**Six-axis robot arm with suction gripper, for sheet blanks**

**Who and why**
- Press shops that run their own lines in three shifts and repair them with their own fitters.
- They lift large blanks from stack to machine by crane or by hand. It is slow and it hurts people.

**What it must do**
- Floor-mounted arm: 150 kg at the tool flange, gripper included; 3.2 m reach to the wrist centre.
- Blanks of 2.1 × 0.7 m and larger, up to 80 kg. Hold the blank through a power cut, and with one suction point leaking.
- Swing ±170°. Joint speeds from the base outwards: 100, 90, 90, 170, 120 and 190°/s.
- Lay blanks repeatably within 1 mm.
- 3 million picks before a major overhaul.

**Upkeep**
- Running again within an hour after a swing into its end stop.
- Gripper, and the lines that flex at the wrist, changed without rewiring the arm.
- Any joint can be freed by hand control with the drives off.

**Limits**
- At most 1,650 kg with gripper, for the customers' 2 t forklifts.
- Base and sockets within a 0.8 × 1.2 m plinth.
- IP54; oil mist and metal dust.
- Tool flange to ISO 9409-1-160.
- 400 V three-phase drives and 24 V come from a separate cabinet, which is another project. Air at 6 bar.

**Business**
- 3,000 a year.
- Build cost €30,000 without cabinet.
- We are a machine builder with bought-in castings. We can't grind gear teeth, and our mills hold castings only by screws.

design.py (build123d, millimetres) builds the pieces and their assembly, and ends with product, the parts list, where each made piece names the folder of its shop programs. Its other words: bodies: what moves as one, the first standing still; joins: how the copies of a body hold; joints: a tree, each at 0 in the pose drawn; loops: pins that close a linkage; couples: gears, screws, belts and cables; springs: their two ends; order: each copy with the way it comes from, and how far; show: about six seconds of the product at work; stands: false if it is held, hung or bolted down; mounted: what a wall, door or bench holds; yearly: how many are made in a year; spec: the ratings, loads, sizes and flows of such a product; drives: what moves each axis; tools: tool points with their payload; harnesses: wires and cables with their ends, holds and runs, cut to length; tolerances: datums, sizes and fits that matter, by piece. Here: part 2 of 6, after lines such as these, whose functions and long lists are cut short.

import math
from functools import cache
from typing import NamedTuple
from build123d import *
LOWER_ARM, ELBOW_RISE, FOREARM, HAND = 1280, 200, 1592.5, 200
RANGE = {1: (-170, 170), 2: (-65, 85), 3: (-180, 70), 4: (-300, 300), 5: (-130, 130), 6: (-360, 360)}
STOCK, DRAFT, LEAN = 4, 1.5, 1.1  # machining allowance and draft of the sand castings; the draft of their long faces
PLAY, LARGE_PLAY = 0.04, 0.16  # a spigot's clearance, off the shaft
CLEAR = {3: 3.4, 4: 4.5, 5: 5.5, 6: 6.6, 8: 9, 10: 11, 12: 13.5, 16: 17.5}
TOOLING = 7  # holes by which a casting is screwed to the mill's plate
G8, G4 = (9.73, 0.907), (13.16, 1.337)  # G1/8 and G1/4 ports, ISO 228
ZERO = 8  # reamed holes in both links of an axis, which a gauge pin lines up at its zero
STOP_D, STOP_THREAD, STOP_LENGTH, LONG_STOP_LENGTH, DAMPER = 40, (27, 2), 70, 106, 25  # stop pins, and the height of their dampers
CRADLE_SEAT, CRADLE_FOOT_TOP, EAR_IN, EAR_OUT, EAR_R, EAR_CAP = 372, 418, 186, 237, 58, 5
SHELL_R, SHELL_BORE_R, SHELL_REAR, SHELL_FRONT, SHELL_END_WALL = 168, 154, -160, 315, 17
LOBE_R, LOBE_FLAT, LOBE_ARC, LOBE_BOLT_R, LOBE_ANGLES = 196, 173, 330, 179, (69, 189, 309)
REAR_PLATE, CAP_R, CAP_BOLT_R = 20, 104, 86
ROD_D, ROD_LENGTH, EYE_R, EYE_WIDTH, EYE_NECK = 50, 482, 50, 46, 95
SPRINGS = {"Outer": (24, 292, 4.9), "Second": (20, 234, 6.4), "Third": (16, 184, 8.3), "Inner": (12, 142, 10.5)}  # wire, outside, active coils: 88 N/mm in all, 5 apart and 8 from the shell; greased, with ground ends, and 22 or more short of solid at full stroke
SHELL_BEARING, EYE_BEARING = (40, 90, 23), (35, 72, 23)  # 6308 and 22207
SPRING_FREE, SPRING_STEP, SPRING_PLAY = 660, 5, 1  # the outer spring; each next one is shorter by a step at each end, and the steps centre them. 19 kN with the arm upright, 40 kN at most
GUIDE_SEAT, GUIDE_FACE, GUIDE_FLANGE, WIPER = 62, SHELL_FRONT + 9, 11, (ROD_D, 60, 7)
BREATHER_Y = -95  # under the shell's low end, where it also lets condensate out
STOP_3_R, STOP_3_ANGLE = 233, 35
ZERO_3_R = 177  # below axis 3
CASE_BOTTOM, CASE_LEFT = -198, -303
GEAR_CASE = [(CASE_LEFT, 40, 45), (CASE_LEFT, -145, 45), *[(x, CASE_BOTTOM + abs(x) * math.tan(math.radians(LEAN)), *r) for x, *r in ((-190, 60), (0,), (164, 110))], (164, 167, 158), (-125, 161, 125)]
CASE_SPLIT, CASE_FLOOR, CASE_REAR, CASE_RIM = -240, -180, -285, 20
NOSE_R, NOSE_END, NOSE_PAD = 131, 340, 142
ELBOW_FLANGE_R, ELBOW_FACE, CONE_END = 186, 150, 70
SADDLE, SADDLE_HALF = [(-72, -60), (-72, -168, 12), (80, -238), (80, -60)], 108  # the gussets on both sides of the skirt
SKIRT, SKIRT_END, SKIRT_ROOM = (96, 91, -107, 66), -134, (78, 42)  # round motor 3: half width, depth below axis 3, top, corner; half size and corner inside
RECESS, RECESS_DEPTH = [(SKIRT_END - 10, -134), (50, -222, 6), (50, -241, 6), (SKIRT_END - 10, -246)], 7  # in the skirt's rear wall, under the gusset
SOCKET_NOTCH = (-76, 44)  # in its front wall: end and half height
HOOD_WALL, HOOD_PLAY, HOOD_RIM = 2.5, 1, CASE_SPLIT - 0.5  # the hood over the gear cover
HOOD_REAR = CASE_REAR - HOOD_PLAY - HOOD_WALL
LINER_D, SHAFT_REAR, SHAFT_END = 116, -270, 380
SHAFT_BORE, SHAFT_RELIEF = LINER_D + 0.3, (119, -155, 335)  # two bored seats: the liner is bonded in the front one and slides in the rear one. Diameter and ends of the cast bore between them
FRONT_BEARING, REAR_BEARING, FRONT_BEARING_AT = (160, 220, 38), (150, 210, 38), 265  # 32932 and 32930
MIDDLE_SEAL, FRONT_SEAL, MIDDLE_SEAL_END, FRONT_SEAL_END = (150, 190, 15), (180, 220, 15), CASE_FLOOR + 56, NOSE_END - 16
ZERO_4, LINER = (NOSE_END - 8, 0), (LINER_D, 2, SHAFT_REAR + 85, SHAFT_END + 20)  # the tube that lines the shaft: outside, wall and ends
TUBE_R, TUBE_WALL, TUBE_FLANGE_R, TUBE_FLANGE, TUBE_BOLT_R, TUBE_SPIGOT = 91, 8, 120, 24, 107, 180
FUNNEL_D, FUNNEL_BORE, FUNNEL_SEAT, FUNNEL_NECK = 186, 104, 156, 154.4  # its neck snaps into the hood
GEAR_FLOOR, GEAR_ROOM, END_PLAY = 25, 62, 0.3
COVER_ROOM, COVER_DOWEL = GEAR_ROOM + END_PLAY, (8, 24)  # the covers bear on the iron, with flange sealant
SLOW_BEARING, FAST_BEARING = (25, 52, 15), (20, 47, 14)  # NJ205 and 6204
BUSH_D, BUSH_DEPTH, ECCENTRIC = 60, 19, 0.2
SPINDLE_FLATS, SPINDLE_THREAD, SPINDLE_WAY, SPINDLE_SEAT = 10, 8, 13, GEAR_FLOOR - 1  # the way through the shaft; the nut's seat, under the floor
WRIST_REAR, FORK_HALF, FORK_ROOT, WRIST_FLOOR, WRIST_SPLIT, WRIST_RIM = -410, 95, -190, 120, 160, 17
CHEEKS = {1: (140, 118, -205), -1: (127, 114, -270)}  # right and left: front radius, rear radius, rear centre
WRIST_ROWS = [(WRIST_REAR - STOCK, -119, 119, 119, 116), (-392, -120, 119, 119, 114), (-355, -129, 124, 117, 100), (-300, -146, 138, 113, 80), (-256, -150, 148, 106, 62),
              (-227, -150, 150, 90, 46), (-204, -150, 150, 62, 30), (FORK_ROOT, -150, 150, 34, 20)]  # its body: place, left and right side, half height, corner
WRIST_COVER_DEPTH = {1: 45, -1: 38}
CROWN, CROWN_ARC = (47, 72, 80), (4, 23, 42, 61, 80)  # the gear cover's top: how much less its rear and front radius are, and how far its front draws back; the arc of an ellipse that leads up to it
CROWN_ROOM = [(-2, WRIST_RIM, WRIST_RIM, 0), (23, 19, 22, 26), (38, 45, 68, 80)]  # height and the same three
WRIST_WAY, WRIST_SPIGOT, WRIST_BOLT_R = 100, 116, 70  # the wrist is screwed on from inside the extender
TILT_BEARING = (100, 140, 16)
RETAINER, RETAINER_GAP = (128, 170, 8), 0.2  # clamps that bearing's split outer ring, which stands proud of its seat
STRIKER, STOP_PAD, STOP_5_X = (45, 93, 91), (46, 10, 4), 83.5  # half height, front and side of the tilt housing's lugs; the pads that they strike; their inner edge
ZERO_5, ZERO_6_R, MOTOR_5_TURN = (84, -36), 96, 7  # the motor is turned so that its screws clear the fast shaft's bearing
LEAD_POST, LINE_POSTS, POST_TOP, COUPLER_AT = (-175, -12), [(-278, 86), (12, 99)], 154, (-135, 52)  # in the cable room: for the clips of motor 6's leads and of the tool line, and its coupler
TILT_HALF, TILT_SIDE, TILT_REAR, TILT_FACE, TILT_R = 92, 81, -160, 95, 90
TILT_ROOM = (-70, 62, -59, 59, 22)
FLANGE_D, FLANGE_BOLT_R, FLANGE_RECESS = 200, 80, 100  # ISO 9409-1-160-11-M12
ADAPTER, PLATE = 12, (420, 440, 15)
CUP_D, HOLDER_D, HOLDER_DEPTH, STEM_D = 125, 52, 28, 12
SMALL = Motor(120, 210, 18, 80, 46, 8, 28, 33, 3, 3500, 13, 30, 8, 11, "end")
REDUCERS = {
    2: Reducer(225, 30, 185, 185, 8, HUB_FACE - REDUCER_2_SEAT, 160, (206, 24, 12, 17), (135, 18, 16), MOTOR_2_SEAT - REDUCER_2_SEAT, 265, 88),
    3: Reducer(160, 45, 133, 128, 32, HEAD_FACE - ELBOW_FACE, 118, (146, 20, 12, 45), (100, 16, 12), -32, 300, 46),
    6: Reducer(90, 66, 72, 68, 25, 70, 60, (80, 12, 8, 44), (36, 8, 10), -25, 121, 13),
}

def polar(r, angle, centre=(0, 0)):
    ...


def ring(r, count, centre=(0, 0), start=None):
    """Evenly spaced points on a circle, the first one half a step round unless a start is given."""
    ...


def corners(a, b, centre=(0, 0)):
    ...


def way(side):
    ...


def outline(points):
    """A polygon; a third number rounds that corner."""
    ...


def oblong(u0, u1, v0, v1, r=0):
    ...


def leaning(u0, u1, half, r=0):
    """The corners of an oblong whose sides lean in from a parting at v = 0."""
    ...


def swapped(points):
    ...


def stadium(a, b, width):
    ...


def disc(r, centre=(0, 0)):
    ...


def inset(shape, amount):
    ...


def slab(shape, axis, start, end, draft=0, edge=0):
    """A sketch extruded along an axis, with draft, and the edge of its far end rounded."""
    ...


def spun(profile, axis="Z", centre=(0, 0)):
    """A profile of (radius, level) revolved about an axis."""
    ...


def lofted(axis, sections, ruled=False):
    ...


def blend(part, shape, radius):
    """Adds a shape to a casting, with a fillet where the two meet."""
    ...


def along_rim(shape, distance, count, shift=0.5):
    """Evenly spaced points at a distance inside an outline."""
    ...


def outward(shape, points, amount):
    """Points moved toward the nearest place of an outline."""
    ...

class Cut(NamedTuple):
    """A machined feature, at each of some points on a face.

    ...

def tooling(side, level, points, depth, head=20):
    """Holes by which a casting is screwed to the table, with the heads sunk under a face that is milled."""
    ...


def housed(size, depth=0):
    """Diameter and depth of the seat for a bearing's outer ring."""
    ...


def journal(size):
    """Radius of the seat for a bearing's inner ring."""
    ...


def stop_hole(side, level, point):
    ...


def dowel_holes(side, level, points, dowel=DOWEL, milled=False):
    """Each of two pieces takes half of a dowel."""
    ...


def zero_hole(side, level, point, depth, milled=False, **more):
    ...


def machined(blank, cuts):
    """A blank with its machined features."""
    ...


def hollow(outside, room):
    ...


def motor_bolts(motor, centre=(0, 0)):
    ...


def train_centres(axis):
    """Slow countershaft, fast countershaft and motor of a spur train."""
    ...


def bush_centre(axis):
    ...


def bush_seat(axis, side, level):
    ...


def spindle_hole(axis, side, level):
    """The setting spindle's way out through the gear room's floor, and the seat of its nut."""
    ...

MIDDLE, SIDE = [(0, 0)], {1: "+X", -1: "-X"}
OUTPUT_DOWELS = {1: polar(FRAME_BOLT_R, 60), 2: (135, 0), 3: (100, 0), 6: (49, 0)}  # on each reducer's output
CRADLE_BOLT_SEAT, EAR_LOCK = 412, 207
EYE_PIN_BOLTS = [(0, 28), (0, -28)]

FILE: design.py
# ---------------------------------------------------------------- balancer: y along the rod, from the trunnions

LOBE_BOLTS = [polar(LOBE_BOLT_R, a + k * 20) for a in LOBE_ANGLES for k in (-1, 0, 1)]
CAP_BOLTS = ring(CAP_BOLT_R, 4, start=39)
GUIDE_BOLTS = ring(42, 6)
SHELL_LUGS = [(85, s * (SHELL_R + 14)) for s in (1, -1)]
SHELL_BOSS = EAR_IN - 2
BOSS_STOCK = {1: STOCK, -1: LOBE_R + 1 - SHELL_BOSS}  # the casting first lies on its left boss
SPRING_FLOOR = SHELL_FRONT - SHELL_END_WALL
SPRING_STEPS = [outside / 2 - wire - SPRING_PLAY for wire, outside, _ in SPRINGS.values()]  # radii
SHELL_CUTS = [
    Cut("tap", "breather, G1/8", "-Z", -SHELL_R - 5, [(0, BREATHER_Y)], G8[0], 21, pitch=G8[1]),
    Cut("drill", "lifting lugs", "+X", 12, SHELL_LUGS, 8, 26),
    *tooling("+Y", GUIDE_FACE, GUIDE_BOLTS, 76, 16),  # the guide ring's screws shut them
    Cut("face", "rear face", "-Y", SHELL_REAR, MIDDLE, 2 * LOBE_R + 8, core=2 * SHELL_BORE_R - 8, over=STOCK),
    Cut("tap", "plate screws", "-Y", SHELL_REAR, LOBE_BOLTS, 10, 19),
    Cut("face", "guide ring face", "+Y", GUIDE_FACE, MIDDLE, 116, core=40, over=3),
    Cut("bore", "guide ring seat", "+Y", GUIDE_FACE, MIDDLE, GUIDE_SEAT, 72, core=52, lead=1),
    Cut("tap", "guide ring screws", "+Y", GUIDE_FACE, GUIDE_BOLTS, 8, 32),
    *[cut for side, s in (("+X", 1), ("-X", -1)) for cut in (
        Cut("face", "trunnion boss", side, s * SHELL_BOSS, MIDDLE, 124, over=BOSS_STOCK[s]),
        Cut("bore", "bearing seat", side, s * SHELL_BOSS, MIDDLE, *housed(SHELL_BEARING), core=SHELL_BEARING[1] - 2 * STOCK, lead=1, ground=True))],
]


def lobes():
    """Outline of the balancer's rear flange and plate."""
    with BuildSketch() as sketch:
        Circle(LOBE_R)
        for a in LOBE_ANGLES:
            add(disc(LOBE_ARC, polar(LOBE_ARC - LOBE_FLAT, a)), mode=Mode.INTERSECT)
    return sketch.sketch


@cache
def shell_outside():
    rear = SHELL_REAR - STOCK
    with BuildPart() as part:
        add(spun([(0, rear), (LOBE_R + 4, rear), (LOBE_R + 4, SHELL_REAR + 20), (SHELL_R, SHELL_REAR + 62, 60), (SHELL_R, SHELL_FRONT, 32), (58, SHELL_FRONT, 5), (54, GUIDE_FACE + 3, 3), (0, GUIDE_FACE + 3)], "Y"))
        add(slab(lobes(), "Y", rear - 5, SHELL_FRONT + 20), mode=Mode.INTERSECT)
        for s in (1, -1):
            blend(part, slab(disc(60), "X", s * 140, s * (SHELL_BOSS + BOSS_STOCK[s]), 4), 8)
        add(slab(disc(12, (0, BREATHER_Y)), "Z", 5 - SHELL_R, -SHELL_R - 5, 10))
        for y, z in SHELL_LUGS:
            add(slab(oblong(y - 24, y + 24, z - 22, z + 22, 20), "X", -12, 12))
    return part.part


def shell_room():
    """One core forms the bore and the steps that centre the springs, so they are concentric however it shifts."""
    steps, hub = [(r - 0.5, SPRING_FLOOR - SPRING_STEP * (k + rise), 2) for k, r in enumerate(SPRING_STEPS) for rise in (0, 1)], SPRING_FLOOR - 43
    pockets = [slab(disc(SHELL_BEARING[1] / 2 - STOCK), "X", s * (SHELL_BOSS - SHELL_BEARING[2] - 2), s * (SHELL_BOSS + 20), -LEAN) for s in SIDE]
    return spun([(0, SHELL_REAR - 20), (SHELL_BORE_R, SHELL_REAR - 20), (SHELL_BORE_R, SPRING_FLOOR, 4), *steps, (53, steps[-1][1], 2), (51, hub, 3), (27, hub), (27, SHELL_FRONT + 30), (0, SHELL_FRONT + 30)], "Y") + pockets


def make_balancer_shell():
    return machined(hollow(shell_outside(), shell_room()), SHELL_CUTS)


EYE_CUTS = [
    Cut("face", "side", "+X", EYE_WIDTH / 2, MIDDLE, 2 * EYE_R + 8, over=9),
    Cut("face", "side", "-X", -EYE_WIDTH / 2, MIDDLE, 2 * EYE_R + 8, over=9),
    Cut("bore", "seal seat", "-X", -EYE_WIDTH / 2, MIDDLE, 65, EYE_WIDTH + 0.5, core=54),
    Cut("bore", "bearing seat", "-X", -EYE_WIDTH / 2, MIDDLE, *housed(EYE_BEARING, (EYE_WIDTH + EYE_BEARING[2]) / 2), core=64, lead=1),
    Cut("face", "neck", "-Y", -EYE_NECK, MIDDLE, 66, over=STOCK),
    Cut("tap", "rod", "-Y", -EYE_NECK, MIDDLE, 27, 40, pitch=2),
]


def eye_outside():
    with BuildPart() as part:
        for s in (1, -1):
            add(slab(disc(EYE_R), "X", 0, s * (EYE_WIDTH / 2 + 3), 2))
        add(spun([(0, -EYE_NECK - STOCK), (27, -EYE_NECK - 3, 2), (22, -38), (0, -38)], "Y"))
    return part.part


def eye_room():
    return slab(disc(29), "X", -45, 45)


def make_rod_eye():
    return machined(hollow(eye_outside(), eye_room()), EYE_CUTS)


# ---------------------------------------------------------------- arm housing and its gear cover

AXIS_3 = (0, -ELBOW_RISE)
SLOW_4, FAST_4, MOTOR_4 = train_centres(4)
STOP_3 = polar(STOP_3_R, STOP_3_ANGLE, AXIS_3)
CASE_POINTS = along_rim(outline(GEAR_CASE), CASE_RIM / 2, 28)
CASE_BOLTS, CASE_DOWELS = CASE_POINTS[::2], [CASE_POINTS[1], CASE_POINTS[15]]
ELBOW_CLAMP, REAR_CLAMP = (20, 270), (-165, -200)
SIDE_CLAMP, SIDE_PAD = (262, 0), 131
HOUSING_EYE, BRACKET_PAD, FLANK_PAD = (164, 162), (112, 200, 78), (135, -86, -17)
CASE_PLUGS = [(95, -128)]
CASE_DRAIN, CASE_FILLER = [(-110, -205)], [(-200, 4)]
ROOF, KEEL = Pos(0, 0, NOSE_PAD) * Rot(0, LEAN, 0), Pos(0, 0, CASE_BOTTOM) * Rot(0, LEAN, 0)  # the drafted faces: the pad's right half, and the left half of the case's underside
NIPPLE, NIPPLE_SEAT = [(FRONT_BEARING_AT + FRONT_BEARING[2] + 3, 0)], -SIDE_PAD
CASE_TOOLING = outward(outline(GEAR_CASE), [CASE_POINTS[k] for k in (5, 17, 23)], 4)  # outside the sealing land, which is wider here than at the screws
HOUSING_CUTS = [
    *tooling("-Y", CASE_SPLIT, CASE_TOOLING, 92, 16),
    *tooling("+X", ELBOW_FACE, [polar(172, a, AXIS_3) for a in (215, 250, 290, 330)], 46),
    Cut("face", "elbow face", "+X", ELBOW_FACE, [AXIS_3], 2 * ELBOW_FLANGE_R + 4, core=240, over=STOCK),
    Cut("bore", "reducer register", "+X", ELBOW_FACE, [AXIS_3], 256, REDUCERS[3].spigot + 1, core=246, lead=1),
    Cut("tap", "reducer screws", "+X", ELBOW_FACE, ring(146, 20, AXIS_3), 12, 24),
    Cut("tap", "holes for equipment", "+X", ELBOW_FACE, [polar(174, a, AXIS_3) for a in (70, 92, 114, 160, 182, 204)], 10, 15),
    Cut("face", "stop pin seat", "+X", ELBOW_FACE, [STOP_3], 84, over=STOCK),
    stop_hole("+X", ELBOW_FACE, STOP_3),
    Cut("plane", "cover face", "-Y", CASE_SPLIT, [(-320, -220), (180, 195)], over=STOCK),
    Cut("face", "gear room floor", "-Y", CASE_FLOOR, MIDDLE, 250, core=190, over=2),
    Cut("bore", "rear bearing seat", "-Y", CASE_FLOOR, MIDDLE, *housed(REAR_BEARING), core=196, lead=1, ground=True),
    Cut("bore", "seal seat", "-Y", CASE_FLOOR + REAR_BEARING[2], MIDDLE, MIDDLE_SEAL[1], MIDDLE_SEAL_END - CASE_FLOOR - REAR_BEARING[2], core=180, lead=1),
    bush_seat(4, "-Y", CASE_FLOOR), *spindle_hole(4, "-Y", CASE_FLOOR),
    Cut("bore", "fast shaft bearing", "-Y", CASE_FLOOR, [FAST_4], *FAST_BEARING[1:], lead=0.5),
    Cut("bore", "relief", "-Y", CASE_FLOOR + FAST_BEARING[2], [FAST_4], 38, 1),
    Cut("bore", "way for the pinion", "-Y", CASE_FLOOR, [MOTOR_4], 34, 30),
    Cut("tap", "cover screws", "-Y", CASE_SPLIT, CASE_BOLTS, 8, 20),
    dowel_holes("-Y", CASE_SPLIT, CASE_DOWELS, COVER_DOWEL, milled=True),
    Cut("face", "nose", "+Y", NOSE_END, MIDDLE, 320, core=200, over=STOCK),
    Cut("bore", "front bearing seat", "+Y", NOSE_END, MIDDLE, *housed(FRONT_BEARING, NOSE_END - FRONT_BEARING_AT), core=196, lead=1, ground=True),
    Cut("plane", "motor seat", "+Y", CASE_FLOOR + GEAR_FLOOR, corners(61, 70, MOTOR_4)[::2], over=STOCK),
    Cut("bore", "motor pilot", "+Y", CASE_FLOOR + GEAR_FLOOR, [MOTOR_4], SMALL.pilot, 9, core=30, lead=1),
    Cut("tap", "motor screws", "+Y", CASE_FLOOR + GEAR_FLOOR, motor_bolts(SMALL, MOTOR_4), 8, 17.5),
    Cut("tap", "elbow clamp", "+Z", 0, [ELBOW_CLAMP], 8, 20, frame=ROOF),
    Cut("tap", "holes for equipment", "+Z", NOSE_PAD, corners(35, 75, (0, 60)), 12, 18),
    Cut("tap", "rear clamp", "-Z", 0, [REAR_CLAMP], 8, 15, frame=KEEL),
    Cut("tap", "drain", "-Z", 0, CASE_DRAIN, 20, 24, pitch=1.5, frame=KEEL),
    Cut("tap", "filler", "-X", CASE_LEFT, CASE_FILLER, 20, 24, pitch=1.5),
    Cut("tap", "grease nipple", "-X", NIPPLE_SEAT, NIPPLE, 6, 8),
    Cut("drill", "grease way", "-X", NIPPLE_SEAT, NIPPLE, 4, 23),
    Cut("tap", "side clamp", "-X", -SIDE_PAD, [SIDE_CLAMP], 8, 16),
    Cut("drill", "lifting eye", "-X", -8, [HOUSING_EYE], 14, 17),
    Cut("tap", "hose bracket", "+X", BRACKET_PAD[0], ring(12, 3, BRACKET_PAD[1:], 90), 6, 9),
    Cut("tap", "hose bracket", "+X", FLANK_PAD[0], [FLANK_PAD[1:]], 10, 11),
    zero_hole("+X", ELBOW_FACE, (0, AXIS_3[1] - ZERO_3_R), 37, milled=True),
    zero_hole("-X", -SIDE_PAD, ZERO_4, 23),
]


def skirt():
    half, depth, top, r = SKIRT
    section = outline([(-half, top, 8), (-half, AXIS_3[1] - depth, r), (half, AXIS_3[1] - depth, r), (half, top, 8)])
    floor = outline(swapped(leaning(RECESS_DEPTH - half, half, 150)))
    with BuildPart() as part:
        add(slab(section, "X", 0, SKIRT_END, LEAN, 4))
        add(slab(section, "X", 0, CONE_END + 8, LEAN))
        add(hollow(slab(outline(RECESS), "Y", -half - 5, 12 - half), slab(floor, "Z", -300, 0)), mode=Mode.SUBTRACT)
    return part.part


@cache
def housing_outside():
    """It is parted at x = 0."""
    with BuildPart() as part:
        add(slab(outline(GEAR_CASE), "Y", CASE_SPLIT - STOCK, CASE_FLOOR + 28, 0, 10))
        add(slab(outline(swapped(leaning(CASE_REAR, CASE_FLOOR + 27.5, 320))), "Z", -220, 220), mode=Mode.INTERSECT)
        add(slab(disc(ELBOW_FLANGE_R + 3, AXIS_3), "X", ELBOW_FACE + STOCK, ELBOW_FACE + 30, -DRAFT), mode=Mode.SUBTRACT)
        blend(part, spun([(0, -170), (NOSE_R - 3, -170), (NOSE_R + 1, 0), (NOSE_R - 5, NOSE_END + STOCK), (0, NOSE_END + STOCK)], "Y"), 5)
        add(slab(oblong(CASE_FLOOR + 5, CASE_FLOOR + GEAR_FLOOR + STOCK + 1, MOTOR_4[1] - 61, MOTOR_4[1] + 61), "X", -85, MOTOR_4[0] - 56, LEAN))
        add(spun([(0, CONE_END), (135, CONE_END, 6), (ELBOW_FLANGE_R - 28, 114, 10), (ELBOW_FLANGE_R + 0.8, 116, 8), (ELBOW_FLANGE_R, ELBOW_FACE + STOCK), (0, ELBOW_FACE + STOCK)], "X", AXIS_3))
        add(slab(outline(SADDLE), "Y", -SADDLE_HALF - 5, SADDLE_HALF + 5) & slab(outline(swapped(leaning(-SADDLE_HALF - 1, SADDLE_HALF + 1, 100))), "Z", -300, 0))
        add(skirt())
        web = outline([(-165, -100), (-165, -185), (SADDLE_HALF - 10, -185), (255, -100)])  # under the tube
        add(slab(web, "X", 0, 11, 3) + slab(web, "X", 0, -11, 3))
        add(slab(oblong(-58, 58, -165, 322, 14), "Z", 90, NOSE_PAD + 1) & slab(outline(swapped(leaning(80, NOSE_PAD, 57.5, 5))), "Y", -170, 330))  # pad for equipment
        add(slab(oblong(HOUSING_EYE[0] - 17, HOUSING_EYE[0] + 17, NOSE_PAD - 18, HOUSING_EYE[1] + 17, 16), "X", -8, 8))  # lifting eye
        add(slab(oblong(BRACKET_PAD[1] - 27, BRACKET_PAD[1] + 27, 50, BRACKET_PAD[2] + 21, 14), "X", 60, BRACKET_PAD[0], LEAN, 3))  # pad for a hose bracket
        add(slab(oblong(55, STOP_3[0] + 33, STOP_3[1] - 33, STOP_3[1] + 33, 30), "X", 76, ELBOW_FACE + STOCK, LEAN))
        add(slab(oblong(-170, -55, -116, 12, 12), "X", 40, FLANK_PAD[0], 3, 3))  # gusset between flange and gear case
        add(slab(oblong(SIDE_CLAMP[0] - 32, NOSE_END + STOCK, -14, 14, 6), "X", -120, -SIDE_PAD, 3, 2))  # pad for a hose clamp, the nipple and the zero gauge
    return part.part


def motor_3_room(wall=0):
    half, r = [size + wall for size in SKIRT_ROOM]
    return slab(oblong(-half, half, AXIS_3[1] - half, AXIS_3[1] + half, r), "X", CONE_END + 20, SKIRT_END - 8, -0.5)


def skirt_room():
    end, half = SOCKET_NOTCH
    return motor_3_room() + slab(outline([(SKIRT_END - 8, AXIS_3[1] - half), (end, AXIS_3[1] - half, 16), (end, AXIS_3[1] + half, 16), (SKIRT_END - 8, AXIS_3[1] + half)]), "Y", 60, SKIRT[0] + 2)


def reducer_3_room(wall=0):
    return spun([(0, CONE_END + 14 - wall), (124 + wall, CONE_END + 14 - wall, 5), (125 + wall, ELBOW_FACE + 20), (0, ELBOW_FACE + 20)], "X", AXIS_3)


@cache
def housing_room():
    """The gear room and the tube."""
    with BuildPart() as part:
        add(slab(inset(outline(GEAR_CASE), CASE_RIM - 0.5), "Y", CASE_SPLIT - 20, CASE_FLOOR, 1, 2))
        add(spun([(0, -200), (100, -200), (100, -146), (91, -145), (91, MIDDLE_SEAL_END + 5), (116, -108, 8), (114, FRONT_BEARING_AT - 30, 10), (101, FRONT_BEARING_AT - 17), (101, NOSE_END + 20), (0, NOSE_END + 20)], "Y"))
        add([motor_3_room(12), reducer_3_room(12)], mode=Mode.SUBTRACT)
        add(slab(oblong(0, STOP_3[0] + 26, STOP_3[1] - 60, STOP_3[1] + 26, 20), "X", 78, ELBOW_FACE), mode=Mode.SUBTRACT)
    return part.part


def make_arm_housing():
    return machined(hollow(housing_outside(), [housing_room(), skirt_room(), reducer_3_room()]), HOUSING_CUTS)


COVER_STOCK = 2  # on the die castings
COVER_BOSS, SLOW_BOSS_R, FAST_BOSS_R = CASE_FLOOR - COVER_ROOM, 41, 33
GEAR_COVER_SEAT, COVER_DRAFT, COVER_EDGE = CASE_SPLIT - 14, 3, 36
HOOD_SCREW, HOOD_POINTS = 10, (3, 7, 19, 21, 25)  # from the cover's parting; between which of its screws


def bearing_pockets(axis, side, level):
    """Seats of a train's two outer bearings in its cover, H7: the ball bearing slides in."""
    (slow, fast, _), (_, outside, width) = train_centres(axis), FAST_BEARING
    return [*[Cut("face", "bearing boss", side, level, [point], 2 * r + 3, over=4) for point, r in ((slow, SLOW_BOSS_R), (fast, FAST_BOSS_R))],
            bush_seat(axis, side, level),
            Cut("bore", "bearing seat", side, level, [fast], outside, width, lead=0.5),
            Cut("bore", "relief", side, level - sum(way(side)) * width, [fast], outside - 10, 1)]


def hood_seat(point):
    """The place of a screw on the gear cover's flank, nearest to a point of the outline."""
    rim = outline(GEAR_CASE).face().outer_wire()
    on = rim.closest_points(Vector(point))[0]
    along = rim.tangent_at(on)
    out = Vector(along.Y, 0, -along.X) * math.copysign(1, along.Y * on.X - along.X * on.Y)
    return Plane((on.X, CASE_SPLIT + COVER_STOCK, on.Y), x_dir=(0, -1, 0), z_dir=out).location * Rot(0, COVER_DRAFT, 0) * Pos(HOOD_SCREW, 0, 0)


HOOD_SEATS = [hood_seat(CASE_POINTS[k]) for k in HOOD_POINTS]
GEAR_COVER_CUTS = [
    *[Cut("tap", "hood screws", "+Z", 0, MIDDLE, 5, 10, frame=place) for place in HOOD_SEATS],
    Cut("plane", "joint face", "+Y", CASE_SPLIT, [(-320, -220), (180, 195)], over=COVER_STOCK),
    *bearing_pockets(4, "+Y", COVER_BOSS),
    Cut("bore", "funnel seat", "+Y", -252, MIDDLE, FUNNEL_SEAT, 33.5, core=146),
    Cut("bore", "seal seat", "+Y", -252, MIDDLE, 160, 14, core=154, lead=1),
    Cut("drill", "rim screws", "+Y", CASE_SPLIT, CASE_BOLTS, CLEAR[8], 16),
    dowel_holes("+Y", CASE_SPLIT, CASE_DOWELS, COVER_DOWEL, milled=True),
    Cut("bore", "screw seats", "-Y", CASE_REAR, outward(outline(GEAR_CASE), CASE_BOLTS, 3.5), 22, GEAR_COVER_SEAT - CASE_REAR),
    Cut("bore", "oil plug seat", "-Y", CASE_REAR, CASE_PLUGS, 28, 5),
    Cut("tap", "oil plug", "-Y", CASE_REAR + 5, CASE_PLUGS, 20, 22, pitch=1.5),
]


def gear_cover_outside():
    return slab(outline(GEAR_CASE), "Y", CASE_SPLIT + COVER_STOCK, CASE_REAR, COVER_DRAFT, COVER_EDGE)


def gear_cover_room():
    with BuildPart() as part:
        add(slab(inset(outline(GEAR_CASE), CASE_RIM), "Y", CASE_SPLIT + COVER_STOCK, CASE_REAR + 8, 3, 20))
        for point, r, top in ((SLOW_4, SLOW_BOSS_R, CASE_SPLIT), (FAST_4, FAST_BOSS_R, CASE_SPLIT), ((0, 0), 92, -252), (CASE_PLUGS[0], 20, -262)):
            add(slab(disc(r, point), "Y", CASE_REAR, top, 3), mode=Mode.SUBTRACT)
        add(slab(disc(FUNNEL_SEAT / 2 - 2), "Y", CASE_SPLIT, CASE_REAR - 1, 2))
        for point, r in ((SLOW_4, 27), (FAST_4, 20)):
            add(slab(disc(r, point), "Y", CASE_SPLIT + 1, COVER_BOSS - 12, 3))
    return part.part


def make_gear_cover():
    return machined(hollow(gear_cover_outside(), gear_cover_room()), GEAR_COVER_CUTS)

HOOD_CUTS = [Cut("drill", "screws", "+Z", HOOD_PLAY + HOOD_WALL, MIDDLE, CLEAR[5], 5, frame=place) for place in HOOD_SEATS]


def hood_skin(grown):
    """The gear cover's shape, grown all round."""
    rim = grown - (CASE_SPLIT + COVER_STOCK - HOOD_RIM) * math.tan(math.radians(COVER_DRAFT))
    smooth = outline([(x, z, *(r or [600])) for x, z, *r in GEAR_CASE])
    return slab(inset(smooth, -rim), "Y", HOOD_RIM, CASE_REAR - grown, COVER_DRAFT, COVER_EDGE + grown)


def hood_room():
    """With the holes for the funnel and the oil plug. Under each screw a pad bears on the gear cover."""
    with BuildPart() as part:
        add(hood_skin(HOOD_PLAY))
        with Locations(*HOOD_SEATS):
            add(slab(oblong(-HOOD_SCREW, 20, -6, 6), "Z", 0, 2 * HOOD_PLAY, -30), mode=Mode.SUBTRACT)
        for point, r in (((0, 0), FUNNEL_NECK / 2 + 0.15), (CASE_PLUGS[0], 14)):
            add(slab(disc(r, point), "Y", CASE_REAR - HOOD_PLAY, HOOD_REAR, 1))
    return part.part


def make_rear_hood():
    return machined(hollow(hood_skin(HOOD_PLAY + HOOD_WALL), hood_room()), HOOD_CUTS)


# ---------------------------------------------------------------- wrist

SLOW_5, FAST_5, MOTOR_5 = train_centres(5)


def cheek(s, rear_less=0, front_less=0, back=0):
    front, rear, centre = CHEEKS[s]
    front, rear, nose, tail = front - front_less, rear - rear_less, (-back, 0), (centre, 0)
    a = 90 + math.degrees(math.asin((front - rear) / (-back - centre)))
    with BuildSketch() as sketch:
        with BuildLine():
            ThreePointArc(polar(front, -a, nose), polar(front, 0, nose), polar(front, a, nose))
            Line(polar(front, a, nose), polar(rear, a, tail))
            ThreePointArc(polar(rear, a, tail), polar(rear, 180, tail), polar(rear, -a, tail))
            Line(polar(rear, -a, tail), polar(front, -a, nose))
        make_face()
    return sketch.sketch


CHEEK_BOLTS = {s: along_rim(cheek(s), WRIST_RIM / 2 + 1.5 * (s < 0), 10) for s in SIDE}
CHEEK_DOWELS = along_rim(cheek(1), WRIST_RIM / 2, 2, 0)
TUBE_BOLTS, TUBE_DOWEL = ring(TUBE_BOLT_R, 12), [(TUBE_BOLT_R, 0)]
WRIST_BOLTS, WRIST_DOWEL = [polar(WRIST_BOLT_R, s * (90 + 26 * k)) for s in SIDE for k in range(-2, 3)], [(WRIST_BOLT_R, 0)]
WRIST_HOLLOW = (83, 107, WRIST_REAR + 16)  # a ring that lightens its rear face: radii and floor
RETAINER_BOLTS = ring(78, 12)
COUPLER_BOLTS, COUPLER_WAYS, WRIST_PAD = [(-28, 30), (-28, -30)], [(12, 40), (-12, 40)], 132
MOTOR_5_BOLTS = ring(math.hypot(SMALL.bolts, SMALL.bolts), 4, MOTOR_5, 45 + MOTOR_5_TURN)
STOP_5_ANGLE = RANGE[5][1] + 1.5
STOP_5_FACE = [polar(STRIKER[0] + STOP_PAD[2] + back, STOP_5_ANGLE + 90, polar(STRIKER[1] - k * STOP_PAD[0], STOP_5_ANGLE)) for k, back in ((1, 0), (0, 0), (0, 12))]  # the upper half of the wedge on each cheek
WRIST_DRAINS = ring(36, 12)  # from the motor's room into the fork
CHEEK_DRAINS = [(y, s * z) for y, z in ((68, 68), (-170, 88)) for s in SIDE]  # through both cheeks; those of the gear room are plugged
WRIST_CUTS = [
    Cut("drill", "tooling holes", "+Y", FORK_ROOT, WRIST_DRAINS, TOOLING, 36),
    *[Cut("drill", "tooling holes", side, s * WRIST_FLOOR, CHEEK_DRAINS, TOOLING, GEAR_FLOOR + 2) for s, side in SIDE.items()],
    Cut("tap", "plugs", "+X", WRIST_FLOOR, CHEEK_DRAINS, 10, GEAR_FLOOR + 2, pitch=1),
    *[cut for s in (1, -1) for cut in (
        Cut("plane", "cover face", SIDE[s], s * WRIST_SPLIT, [(-400, -155), (155, 155)], over=STOCK),
        Cut("bore", "seal seat", SIDE[s], s * WRIST_FLOOR, MIDDLE, 120, GEAR_FLOOR + 1, core=110),
        Cut("face", "retainer face", SIDE[s], s * (WRIST_FLOOR - RETAINER_GAP), MIDDLE, RETAINER[1] + 4, core=104, over=2),
        Cut("bore", "bearing seat", SIDE[s], s * WRIST_FLOOR, MIDDLE, *TILT_BEARING[1:], core=118, lead=1, ground=True),
        Cut("tap", "retainer screws", SIDE[s], s * WRIST_FLOOR, RETAINER_BOLTS, 5, 11),
        Cut("tap", "cover screws", SIDE[s], s * WRIST_SPLIT, CHEEK_BOLTS[s], 6, 16))],
    Cut("bore", "room for the wheel", "+X", WRIST_SPLIT, MIDDLE, 246.4, WRIST_SPLIT - WRIST_FLOOR - 2.4, core=240),
    bush_seat(5, "+X", WRIST_FLOOR), *spindle_hole(5, "+X", WRIST_FLOOR),
    Cut("tap", "way for the spindle key", "-X", -WRIST_FLOOR, [bush_centre(5)], 20, GEAR_FLOOR + 3, pitch=1.5),
    Cut("tap", "lead clips", "-X", -POST_TOP, [LEAD_POST], 5, 12),
    Cut("tap", "line clips", "-X", -POST_TOP, LINE_POSTS, 8, 18),
    Cut("tap", "coupler angle", "-X", -WRIST_FLOOR, [(COUPLER_AT[0] + x, COUPLER_AT[1] + z) for x, z in COUPLER_BOLTS], 6, 14),
    Cut("tap", "holes for equipment", "+X", WRIST_PAD, [(-353, s * 22) for s in (1, -1)], 8, 12),
    Cut("bore", "fast shaft bearing", "+X", WRIST_FLOOR, [FAST_5], *FAST_BEARING[1:], lead=0.5),
    Cut("bore", "relief", "+X", WRIST_FLOOR - FAST_BEARING[2], [FAST_5], 38, 1),
    Cut("bore", "way for the pinion", "+X", WRIST_FLOOR, [MOTOR_5], 34, 30),
    dowel_holes("+X", WRIST_SPLIT, CHEEK_DOWELS, COVER_DOWEL, milled=True),
    Cut("plane", "motor seat", "-X", FORK_HALF, [(MOTOR_5[0] - 63, MOTOR_5[1] - 63), (MOTOR_5[0] + 63, MOTOR_5[1] + 63)], over=3),
    Cut("bore", "motor pilot", "-X", FORK_HALF, [MOTOR_5], SMALL.pilot, 9, core=30, over=3, lead=1),
    Cut("tap", "motor screws", "-X", FORK_HALF, MOTOR_5_BOLTS, 8, 17.5),
    Cut("face", "arm face", "-Y", WRIST_REAR, MIDDLE, 2 * TUBE_FLANGE_R + 8, core=WRIST_WAY - 4, over=STOCK),
    Cut("bore", "arm register", "-Y", WRIST_REAR, MIDDLE, WRIST_SPIGOT, 7, core=WRIST_WAY - 4, lead=1),
    Cut("tap", "arm screws", "-Y", WRIST_REAR, WRIST_BOLTS, 12, 24),
    dowel_holes("-Y", WRIST_REAR, WRIST_DOWEL, milled=True),
    zero_hole("-X", -WRIST_FLOOR, ZERO_5, GEAR_FLOOR + 1),
]


@cache
def wrist_outside():
    """It is parted at z = 0."""
    with BuildPart() as part:
        add(lofted("Y", [(y, outline(leaning(left, right, half, r))) for y, left, right, half, r in WRIST_ROWS]))
        add(slab(outline(leaning(2 * WRIST_REAR, FORK_ROOT - 0.5, 150)), "X", -200, 200), mode=Mode.INTERSECT)
        for s in (1, -1):
            add(slab(cheek(s), "X", s * (WRIST_SPLIT + STOCK), s * (FORK_HALF - 0.5), 0, 22) & slab(outline(leaning(*sorted((s * FORK_HALF, s * 200)), 150)), "Y", -400, 150))
            add(slab(outline(STOP_5_FACE + [(y, -z) for y, z in STOP_5_FACE[::-1]]), "X", s * (FORK_HALF + 3), s * STOP_5_X))  # end stops of axis 5
            add(slab(oblong(100, WRIST_PAD, -370, -336, 10), "Z", 0, s * 38, LEAN, 7))  # pad for equipment
    return part.part


def cheek_room(s):
    """The gear room or the cable room, with the hole for its bearing."""
    with BuildPart() as part:
        add(slab(inset(cheek(s), WRIST_RIM - 0.5), "X", s * (WRIST_SPLIT + 20), s * WRIST_FLOOR, 1, 2))
        add(slab(disc(56), "X", s * (WRIST_FLOOR + 5), s * (FORK_HALF - 5), 1))
        if s < 0:
            posts = [disc(12, LEAD_POST), *[stadium((y, z), (y, z + 20), 24) for y, z in LINE_POSTS]]
            add([slab(post, "X", 1 - WRIST_FLOOR, -POST_TOP, 4) for post in posts], mode=Mode.SUBTRACT)
    return part.part


def motor_5_room():
    """With the way for the cables from the arm."""
    (y, z), (inner, outer, floor) = MOTOR_5, WRIST_HOLLOW
    with BuildPart() as part:
        add(slab(outline(leaning(y - 73, y + 73, 72, 27)), "X", -WRIST_FLOOR - 5, FORK_HALF + 2))
        add(slab(oblong(y - 60, y + 60, z - 60, z + 60, 22), "X", FORK_HALF + 5, FORK_HALF - 3), mode=Mode.SUBTRACT)
        add(spun([(0, y), (WRIST_WAY / 2, y), (WRIST_WAY / 2, WRIST_REAR - STOCK), (inner - 1, WRIST_REAR - STOCK), (inner, floor, 5), (outer, floor, 5), (outer + 2, WRIST_REAR - 20), (0, WRIST_REAR - 20)], "Y"))
        for s in (1, -1):
            add(slab(outline([(-40, -392), (-66, -392), (-90, -374), (-112, -368), (-124, -352), (-124, -335), (-40, -335)]), "Z", 0, s * 30, LEAN))
        add(slab(outline(leaning(-84, 84, 95, 40)), "Y", WRIST_REAR, 0) & slab(outline(leaning(y - 68, y + 68, 94, 50)), "X", -90, 90))
    return part.part


def make_wrist_housing():
    return machined(hollow(wrist_outside(), [cheek_room(1), cheek_room(-1), motor_5_room()]), WRIST_CUTS)


WRIST_COVER_SEAT = WRIST_SPLIT + 11
WRIST_PLUGS, WRIST_PLUG_SEAT = [(-5, -85), (-160, -76), (-260, 52)], WRIST_SPLIT + 37


def wrist_cover_cuts(s):
    top = WRIST_SPLIT + WRIST_COVER_DEPTH[s]
    cuts = [
        Cut("plane", "joint face", SIDE[-s], s * WRIST_SPLIT, [(-400, -155), (155, 155)], over=COVER_STOCK),
        Cut("drill", "rim screws", SIDE[-s], s * WRIST_SPLIT, CHEEK_BOLTS[s], CLEAR[6], 15),
        Cut("bore", "screw seats", SIDE[s], s * top, CHEEK_BOLTS[s], 11, top - WRIST_COVER_SEAT),
    ]
    gear_side = [
        *bearing_pockets(5, "-X", WRIST_FLOOR + COVER_ROOM),
        dowel_holes("-X", WRIST_SPLIT, CHEEK_DOWELS, COVER_DOWEL, milled=True),
        Cut("bore", "oil plug seats", "+X", top, WRIST_PLUGS, 28, top - WRIST_PLUG_SEAT),
        Cut("tap", "oil plugs", "+X", WRIST_PLUG_SEAT, WRIST_PLUGS, 20, 18, pitch=1.5),
    ]
    return cuts + gear_side * (s > 0)


def crowned(rows, ruled=False):
    return lofted("X", [(WRIST_SPLIT + height, cheek(1, *less)) for height, *less in rows], ruled)


def wrist_cover_outside(s):
    if s < 0:
        return slab(cheek(s), "X", COVER_STOCK - WRIST_SPLIT, -WRIST_SPLIT - WRIST_COVER_DEPTH[s], 2, 24)
    arc = [polar(1, angle) for angle in CROWN_ARC]
    (u0, v0), (u1, v1), rise = arc[0], arc[-1], WRIST_COVER_DEPTH[s] + COVER_STOCK
    with BuildPart() as part:
        add(crowned([(rise * (v - v0) / (v1 - v0) - COVER_STOCK, *[less * (u - u0) / (u1 - u0) for less in CROWN]) for u, v in arc]))
        for point in [p for p in CHEEK_BOLTS[s] if p[0] > 0]:  # whole seats for the screws where the crown draws back
            add(slab(disc(7.5, point), "X", WRIST_SPLIT - COVER_STOCK, WRIST_COVER_SEAT + 1.5, 2))
    return part.part


def wrist_cover_room(s):
    top, boss = WRIST_SPLIT + WRIST_COVER_DEPTH[s], WRIST_FLOOR + COVER_ROOM
    with BuildPart() as part:
        add(crowned(CROWN_ROOM, True) if s > 0 else slab(inset(cheek(s), WRIST_RIM), "X", COVER_STOCK - WRIST_SPLIT, 6 - top, 2, 15))
        if s > 0:
            for point, r, level in ((SLOW_5, SLOW_BOSS_R, boss - 2), (FAST_5, FAST_BOSS_R, boss - 2), *[(p, 18, WRIST_PLUG_SEAT - 13) for p in WRIST_PLUGS]):
                add(slab(disc(r, point), "X", top, level, 3), mode=Mode.SUBTRACT)
            for point, r in ((SLOW_5, 27), (FAST_5, 20)):
                add(slab(disc(r, point), "X", boss - 4, boss + 12, 3))
    return part.part


def make_wrist_gear_cover():
    return machined(hollow(wrist_cover_outside(1), wrist_cover_room(1)), wrist_cover_cuts(1))


def make_wrist_cable_cover():
    return machined(hollow(wrist_cover_outside(-1), wrist_cover_room(-1)), wrist_cover_cuts(-1))


# Twelve M12 of class 12.9 bear on the hardened wheel with 66 kN each: friction carries 4,600 N m, 1.6 times the drive's peak. A cap over them keeps the oil in.
WHEEL_5_BOLTS, WHEEL_5_DOWEL, WHEEL_5_SEAT, WHEEL_5_CAP, TRUNNION_BOLTS = ring(39, 12), [(18, 0)], 12, (100, 10), ring(38, 6)
TILT_COVER_BOLTS, TILT_GLAND, TILT_GLAND_SEAT, TILT_CLIPS = corners(40, 66), (-46, 30), 74, [(-90, 0)]
TILT_CUTS = [
    Cut("drill", "tooling holes", "+Y", TILT_FACE, [(0, 82), (0, -82)], TOOLING, 34),
    *[cut for s in (1, -1) for cut in (
        Cut("face", "trunnion face", SIDE[s], s * TILT_HALF, MIDDLE, 128, over=STOCK),
        Cut("bore", "trunnion register", SIDE[s], s * TILT_HALF, MIDDLE, TILT_BEARING[0] + 0.02, 6, lead=0.5, ground=True))],
    Cut("tap", "wheel screws", "+X", TILT_HALF - 6, WHEEL_5_BOLTS, 12, 28),
    dowel_holes("+X", TILT_HALF - 6, WHEEL_5_DOWEL, milled=True),
    Cut("tap", "trunnion screws", "-X", 6 - TILT_HALF, TRUNNION_BOLTS, 8, 19),
    Cut("bore", "cable way", "-X", 6 - TILT_HALF, MIDDLE, 52, 17),
    Cut("face", "reducer face", "+Y", TILT_FACE, MIDDLE, 2 * ZERO_6_R + 28, core=120, over=STOCK),
    Cut("bore", "reducer register", "+Y", TILT_FACE, MIDDLE, 136, 40.5, core=124, lead=1),
    Cut("tap", "reducer screws", "+Y", TILT_FACE, ring(80, 12), 8, 19),
    Cut("plane", "cover face", "-Y", TILT_REAR, [(-95, -85), (95, 85)], over=STOCK),
    Cut("tap", "cover screws", "-Y", TILT_REAR, TILT_COVER_BOLTS, 5, 12),
    Cut("tap", "gland", "+Z", TILT_GLAND_SEAT, [TILT_GLAND], 25, 30, pitch=1.5),
    zero_hole("-X", -STRIKER[2], ZERO_5, 8, milled=True),
    zero_hole("+Y", TILT_FACE, (0, ZERO_6_R), 36, milled=True),
    Cut("bore", "spot face for the clips", "-X", -TILT_SIDE, TILT_CLIPS, 11, 5),
    Cut("drill", "screw of the clips", "-X", 5 - TILT_SIDE, TILT_CLIPS, CLEAR[5], 8),
]


def tilt_section():
    return outline(leaning(-TILT_SIDE, TILT_SIDE, 73, 36))


def tilt_lug():
    """For the zero gauge of axis 6."""
    return outline([(-22, 80), (22, 80), (9, ZERO_6_R + 10, 7), (-9, ZERO_6_R + 10, 7)])


@cache
def tilt_outside():
    """It is parted at z = 0."""
    end = TILT_HALF + STOCK
    with BuildPart() as part:
        add(slab(tilt_section(), "Y", TILT_REAR - STOCK, 68, 0, 10))
        add(spun([(0, 58), (TILT_R, 62, 6), (TILT_R, TILT_FACE + STOCK), (0, TILT_FACE + STOCK)], "Y"))
        add(slab(tilt_lug(), "Y", 69, TILT_FACE + STOCK))
        add(slab(disc(60), "X", -end - 1, end + 1) & slab(outline(leaning(-end, end, 70)), "Y", -70, 70))
        for s in (1, -1):
            add(slab(oblong(-STRIKER[2], STRIKER[2], 25, STRIKER[1]), "Z", 0, s * STRIKER[0], LEAN))
        add(slab(disc(22, TILT_GLAND), "Z", 56, TILT_GLAND_SEAT, 5))
    return part.part


def tilt_room():
    """The box of its core opens along x."""
    left, right, low, high, r = TILT_ROOM
    with BuildPart() as part:
        add(slab(outline(swapped(leaning(low, high, (right - left) / 2, r))).translate(((left + right) / 2, 0)), "Y", TILT_REAR - 20, 55))
        add(slab(disc(64), "Y", 54, TILT_FACE + 20))
    return part.part


def make_tilt_housing():
    return machined(hollow(tilt_outside(), tilt_room()), TILT_CUTS)


# ---------------------------------------------------------------- turned pieces: profiles of (radius, z)

PISTON_HUB = (-12, SPRING_STEP * len(SPRINGS))  # its ends, from the seat of the outer spring
ROD = [(0, -60), (13.5, -60), (15, -58.5), (15, -34), (13.5, -34), (13.5, -30), (17, -30), (18 - PLAY / 2, -29), (18 - PLAY / 2, 0), (ROD_D / 2, 0), (ROD_D / 2, ROD_LENGTH - 3), (ROD_D / 2 - 1, ROD_LENGTH),
       (12, ROD_LENGTH), (12, ROD_LENGTH + 4), (13.5, ROD_LENGTH + 4), (13.5, ROD_LENGTH + 34.5), (12, ROD_LENGTH + 36), (0, ROD_LENGTH + 36)]
PISTON = [(18, PISTON_HUB[0] + 1), (19, PISTON_HUB[0]), (145, PISTON_HUB[0]), (146, PISTON_HUB[0] + 1), (146, -1), (145, 0),
          *[(r, SPRING_STEP * (k + rise)) for k, r in enumerate(SPRING_STEPS) for rise in (0, 1)], (19, PISTON_HUB[1]), (18, PISTON_HUB[1] - 1)]  # a step centres each spring
GUIDE_RING = [(ROD_D / 2 + 0.15, -68), (ROD_D / 2 + 1, -69), (30, -69), (GUIDE_SEAT / 2 - 0.05, -66), (GUIDE_SEAT / 2 - 0.05, 0), (52, 0), (52, GUIDE_FLANGE - 1), (51, GUIDE_FLANGE),
              (WIPER[1] / 2 + 0.5, GUIDE_FLANGE), (WIPER[1] / 2, GUIDE_FLANGE - 0.5), (WIPER[1] / 2, GUIDE_FLANGE - WIPER[2]), (ROD_D / 2 + 0.15, GUIDE_FLANGE - WIPER[2])]
GUIDE_RING_CUTS = [Cut("drill", "screws", "+Z", GUIDE_FLANGE, GUIDE_BOLTS, CLEAR[8], GUIDE_FLANGE + 1)]
CAP = [(0, 30), (30, 30, 14), (56, 0), (CAP_R, 0), (CAP_R - 0.5, 9, 3), (62, 9, 16), (36, 38, 22), (0, 38)]
CAP_CUTS = [Cut("drill", "screws", "+Z", 9, CAP_BOLTS, CLEAR[10], 10)]
PIN_SUNK = 8  # behind the spigot of the ear's cap
PIN_LENGTH, PIN_GROOVE = EAR_OUT - PIN_SUNK - SHELL_BOSS, [EAR_OUT - PIN_SUNK - EAR_LOCK + half for half in (-6, 6)]
PIN_END, PIN_R = PIN_LENGTH + SHELL_BEARING[2], 24 - PLAY / 2
TRUNNION_PIN = [(0, 0), (23.5, 0), (PIN_R, 0.5), (PIN_R, PIN_GROOVE[0]), (21, PIN_GROOVE[0]), (21, PIN_GROOVE[1]), (PIN_R, PIN_GROOVE[1]), (PIN_R, PIN_LENGTH - 1), (23, PIN_LENGTH),
                (journal(SHELL_BEARING), PIN_LENGTH), (journal(SHELL_BEARING), PIN_END - 1), (19, PIN_END), (0, PIN_END)]
EAR_CAP_DISC = [(0, 1 - PIN_SUNK), (23, 1 - PIN_SUNK), (24.03, 2 - PIN_SUNK), (24.03, 0), (EAR_R, 0), (EAR_R, EAR_CAP, EAR_CAP - 1), (0, EAR_CAP)]
TRUNNION_PIN_CUTS = [Cut("tap", "puller", "-Z", 0, MIDDLE, 10, 16)]
EYE_PIN = [(0, -104), (11.5, -104), (12.49, -102), (12.49, -80), (16.5, -80), (journal(EYE_BEARING), -78), (journal(EYE_BEARING), -26), (19, -26), (19.99, -25), (19.99, 0), (35, 0), (35, 9), (34, 10), (0, 10)]
EYE_PIN_CUTS = [Cut("drill", "screws", "+Z", 10, EYE_PIN_BOLTS, CLEAR[6], 11), Cut("tap", "puller", "+Z", 10, MIDDLE, 10, 16)]
EYE_SPACER = [(17.55, 0), (21.5, 0), (22.5, 2), (22.5, 14.4), (17.55, 14.4)]
REAR_SEAT_R, FRONT_SEAT_R = map(journal, (REAR_BEARING, FRONT_BEARING))
TILT_SEAT_R = (TILT_BEARING[0] + 0.01) / 2  # a crossed roller bearing takes no more
WHEEL_SEAT_D, WHEEL_KEY, WHEEL_KEY_AT = 142, (20, 8, 32), CASE_FLOOR - 21  # DIN 6885, low form
PRELOAD_SHIM = (150, 180, 2)  # DIN 988, chosen cold from the measured step between cone and shoulder, to preload the taper bearings
WHEEL_SHOULDER = CASE_FLOOR - PRELOAD_SHIM[2]
WHEEL_SEAT_R = (WHEEL_SEAT_D + 0.1) / 2  # the wheel is shrunk on against the shoulder, and the nut locks it there
REAR_TRACK_R, FRONT_TRACK_R = (135 - PLAY) / 2, (180 - PLAY) / 2  # of the two seals, plunge-ground; the lips run at under 0.3 m/s


def shaft_relief(r):
    """The arm shaft's cast bore, from the front, with a ramp to this radius at each end."""
    d, rear, front = SHAFT_RELIEF
    ramp = 3 * (d / 2 - r)
    return [(r, front + ramp), (d / 2, front), (d / 2, rear), (r, rear - ramp)]


ARM_SHAFT = [(SHAFT_BORE / 2, SHAFT_REAR), (66.5, SHAFT_REAR), (REAR_TRACK_R, SHAFT_REAR + 3), (REAR_TRACK_R, -248), (68.5, -248), (70, -246.5), (70, -223), (68.5, -223), (68.5, -219), (70, -219), (WHEEL_SEAT_R, -218),
             (WHEEL_SEAT_R, WHEEL_SHOULDER), (74.5, WHEEL_SHOULDER), (REAR_SEAT_R, WHEEL_SHOULDER + 1.5), (REAR_SEAT_R, MIDDLE_SEAL_END + 3), (75.5, MIDDLE_SEAL_END + 6), (75.5, FRONT_BEARING_AT - 12), (FRONT_SEAT_R, FRONT_BEARING_AT - 2),
             (FRONT_SEAT_R, FRONT_BEARING_AT + FRONT_BEARING[2]), (89, FRONT_BEARING_AT + FRONT_BEARING[2]), (FRONT_TRACK_R, FRONT_BEARING_AT + FRONT_BEARING[2] + 2), (FRONT_TRACK_R, 350), (TUBE_FLANGE_R - 1, 350), (TUBE_FLANGE_R, 351), (TUBE_FLANGE_R, SHAFT_END - 1),
             (TUBE_FLANGE_R - 1, SHAFT_END), (TUBE_SPIGOT / 2 + 1, SHAFT_END), (TUBE_SPIGOT / 2, SHAFT_END - 1), (TUBE_SPIGOT / 2, SHAFT_END - 7),
             (SHAFT_BORE / 2 + 1, SHAFT_END - 7), (SHAFT_BORE / 2, SHAFT_END - 8), *shaft_relief(SHAFT_BORE / 2)]
ARM_SHAFT_CUTS = [Cut("tap", "extender screws", "+Z", SHAFT_END, TUBE_BOLTS, 12, 34), dowel_holes("+Z", SHAFT_END, TUBE_DOWEL), zero_hole("-X", -FRONT_TRACK_R, ZERO_4[::-1], 14)]
EXTENDER_LENGTH = FOREARM + WRIST_REAR - SHAFT_END
EXTENDER_END = [(TUBE_R - TUBE_WALL, -6), (TUBE_SPIGOT / 2 - 1, -6), (TUBE_SPIGOT / 2 - LARGE_PLAY / 2, -5), (TUBE_SPIGOT / 2 - LARGE_PLAY / 2, 0), (TUBE_FLANGE_R - 1, 0), (TUBE_FLANGE_R, 1), (TUBE_FLANGE_R, TUBE_FLANGE), (96, TUBE_FLANGE), (96, TUBE_FLANGE + 6)]
BELL, BELL_SEAT, BELL_FLOOR = EXTENDER_LENGTH - 92, 162, EXTENDER_LENGTH - TUBE_FLANGE  # where it flares out to the wrist; the seat of the screws inside, and its level
EXTENDER_WAIST = [(97, TUBE_FLANGE + 6), (TUBE_R, 220, 900), (TUBE_R, BELL, 140), (TUBE_FLANGE_R, EXTENDER_LENGTH - 34, 50)]
EXTENDER_NOSE = [(r, EXTENDER_LENGTH + z) for r, z in ((TUBE_FLANGE_R, -0.5), (TUBE_FLANGE_R - 0.5, 0), ((WRIST_SPIGOT - LARGE_PLAY) / 2, 0), ((WRIST_SPIGOT - LARGE_PLAY) / 2, 5), (WRIST_SPIGOT / 2 - 1, 6), (WRIST_WAY / 2, 6))]
HATCH, HATCH_RIM, HATCH_LEVEL, HATCH_BACK, CLAMP_POST = (38, 58), 14, 90, 200, 18  # hand hole at the wrist's hose clamp: half sizes, rim, left of the axis, behind the wrist; the clamp's seat
HATCH_AT = (0, EXTENDER_LENGTH - HATCH_BACK)
HATCH_BOLTS = [(s * (HATCH[0] + HATCH_RIM / 2), z) for s in (1, -1) for z in (-HATCH[1], 0, HATCH[1])]
EXTENDER_CUTS = [
    Cut("drill", "shaft screws", "-Z", 0, TUBE_BOLTS, CLEAR[12], TUBE_FLANGE + 1), dowel_holes("-Z", 0, TUBE_DOWEL),
    Cut("drill", "wrist screws", "+Z", EXTENDER_LENGTH, WRIST_BOLTS, CLEAR[12], TUBE_FLANGE + 1), dowel_holes("+Z", EXTENDER_LENGTH, WRIST_DOWEL),
    Cut("face", "screw seat", "-Z", BELL_FLOOR, MIDDLE, BELL_SEAT, over=3),
    Cut("plane", "hatch face", "-X", -HATCH_LEVEL, corners(HATCH[0] + HATCH_RIM + 2, HATCH[1] + HATCH_RIM + 2, HATCH_AT)[::2], over=7),
    Cut("tap", "hatch screws", "-X", -HATCH_LEVEL, [(y, HATCH_AT[1] + z) for y, z in HATCH_BOLTS], 5, 10),
    Cut("tap", "hose clamp", "-X", CLAMP_POST, [HATCH_AT], 8, 16),
]
TILT_SHIM, EYE_SHIM = (100, 120, 1), (35, 45, 2)  # DIN 988, chosen at assembly to take up the side play
TRUNNION_5 = [(28, 0), (49.5, 0), (TILT_SEAT_R, 1), (TILT_SEAT_R, 34 + TILT_SHIM[2]), (58, 34 + TILT_SHIM[2]), (58, 43), (57, 44), (29, 44), (26, 41), (26, 2)]
TRUNNION_GRIP = 35  # the screws' heads are sunk, clear of the cables
TRUNNION_5_CUTS = [Cut("bore", "screw seats", "+Z", 44, TRUNNION_BOLTS, 15, 44 - TRUNNION_GRIP), Cut("drill", "screws", "+Z", TRUNNION_GRIP, TRUNNION_BOLTS, CLEAR[8], TRUNNION_GRIP + 1)]
RETAINER_RING = [(RETAINER[0] / 2, 0), (RETAINER[1] / 2, 0), (RETAINER[1] / 2, RETAINER[2] - 0.5), (RETAINER[1] / 2 - 0.5, RETAINER[2]), (RETAINER[0] / 2, RETAINER[2])]
RETAINER_GRIP = 3
RETAINER_CUTS = [Cut("drill", "screws", "+Z", RETAINER[2], RETAINER_BOLTS, CLEAR[5], RETAINER[2] + 0.5), Cut("bore", "screw seats", "+Z", RETAINER[2], RETAINER_BOLTS, 10, RETAINER[2] - RETAINER_GRIP)]
BUSH_R, BUSH_HEXAGON = (BUSH_D - 0.03) / 2, SPINDLE_FLATS + 0.1  # the bearing, pressed in, swells it to a close turning fit
BUSH = [(0, -BUSH_DEPTH), (BUSH_R - 0.5, -BUSH_DEPTH), (BUSH_R, 0.5 - BUSH_DEPTH), (BUSH_R, 0), (0, 0)]
BUSH_CUTS = [Cut("bore", "bearing seat", "+Z", 0, [(0, ECCENTRIC)], *housed(SLOW_BEARING), ground=True), Cut("bore", "relief", "+Z", -SLOW_BEARING[2], MIDDLE, SLOW_BEARING[1] - 8, 1),
             Cut("drill", "oil hole, which marks the thin side", "-Z", -BUSH_DEPTH, [(0, 18)], 4, 4)]
SPINDLE_ENDS, SPINDLE_SQUARE = (-SPINDLE_SEAT - 13, COVER_ROOM + BUSH_DEPTH - 0.3), (5.5, 4.5)  # its two flats for a spanner: across, long
SPINDLE = [(0, SPINDLE_ENDS[0]), (3, SPINDLE_ENDS[0]), (4, SPINDLE_ENDS[0] + 1), (4, -BUSH_DEPTH), (6, -BUSH_DEPTH), (6, SPINDLE_ENDS[1] - 1), (4.5, SPINDLE_ENDS[1]), (0, SPINDLE_ENDS[1])]
SPINDLE_CUTS = [Cut("plane", "flats", side, s * SPINDLE_SQUARE[0] / 2, [(-5, SPINDLE_ENDS[0] - 1), (5, SPINDLE_ENDS[0] + SPINDLE_SQUARE[1])], over=2) for side, s in (("+Y", 1), ("-Y", -1))]
TOOL_FLANGE = [(0, -8), (FLANGE_RECESS / 2, -8), (FLANGE_RECESS / 2, -1), (FLANGE_RECESS / 2 + 1, 0), (FLANGE_D / 2 - 1, 0), (FLANGE_D / 2, -1), (FLANGE_D / 2, -24), (FLANGE_D / 2 - 1, -25), (60, -25), (60, -35), (26, -35), (25, -34), (25, -29), (0, -29)]
TOOL_HOLES = ring(FLANGE_BOLT_R, 12, start=0)
TOOL_FLANGE_CUTS = [
    Cut("drill", "reducer screws", "+Z", -8, ring(36, 8), CLEAR[10], 28),
    Cut("bore", "screw seats", "+Z", -8, ring(36, 8), 18, 11),
    Cut("tap", "tool screws", "+Z", 0, TOOL_HOLES[1:], 12, 29),
    Cut("ream", "dowel", "+Z", 0, TOOL_HOLES[:1], 12, 18, point=3.6),
    dowel_holes("-Z", -35, [OUTPUT_DOWELS[6]]),
    Cut("slot", "notch for the zero gauge", "-Z", -25, [(0, -ZERO_6_R), (0, -FLANGE_D / 2 - 5)], ZERO, 12),
]
ADAPTER_DISC = [(20, -6), (49, -6), (FLANGE_RECESS / 2 - PLAY / 2, -5), (FLANGE_RECESS / 2 - PLAY / 2, 0), (94, 0), (95, 1), (95, ADAPTER), (20, ADAPTER)]
ADAPTER_CUTS = [Cut("drill", "tool screws", "+Z", ADAPTER, TOOL_HOLES[1::2], CLEAR[12], ADAPTER + 1), Cut("ream", "dowel", "+Z", ADAPTER, TOOL_HOLES[:1], 12, ADAPTER + 1)]
STEM_TOP, STEM_THREAD, STEM_LENGTH, STEM_PORT, STEM_FOOT, STEM_FLAT = -24, 62, 168, 149, 12, 10  # its top, from the holder's middle; the next three from there; the foot's radius, and its flat off the axis
STEM_NECK = [(STEM_D / 2, STEM_THREAD + 4), (5, 88), (5, 112), (STEM_FOOT, 140)]
STEM = [(0, 0), (STEM_D / 2 - 1.2, 0), (STEM_D / 2, 1.2), *STEM_NECK, (STEM_FOOT, STEM_LENGTH - 2), (STEM_FOOT - 2, STEM_LENGTH), (0, STEM_LENGTH)]
STEM_CUTS = [
    Cut("plane", "flat for the fitting", "+X", STEM_FLAT, [(-14, 126), (14, STEM_LENGTH + 1)], over=STEM_FOOT - STEM_FLAT),
    Cut("drill", "air way", "+Z", STEM_LENGTH, MIDDLE, 6, 21),
    Cut("tap", "cup, G1/4", "+Z", STEM_LENGTH, MIDDLE, G4[0], 11, pitch=G4[1]),
    Cut("tap", "fitting, G1/8", "+X", STEM_FLAT, [(0, STEM_PORT)], G8[0], 8, pitch=G8[1]),
]


def stop_pin():
    """Profile and cuts."""
    r, stud, length = STOP_D / 2, STOP_THREAD[0] / 2, STOP_LENGTH
    profile = [(0, -34), (stud - 1.5, -34), (stud, -32.5), (stud, -4), (stud - 1.5, -4), (stud - 1.5, 0), (28, 0), (28, 6), (r, 12), (r, length - 2), (r - 2, length), (0, length)]
    return profile, [Cut("drill", "tommy bar", "+X", r, [(0, length - 34)], 8, STOP_D + 1)]


def make_stop_pin():
    profile, cuts = stop_pin()
    return machined(spun(profile), cuts)
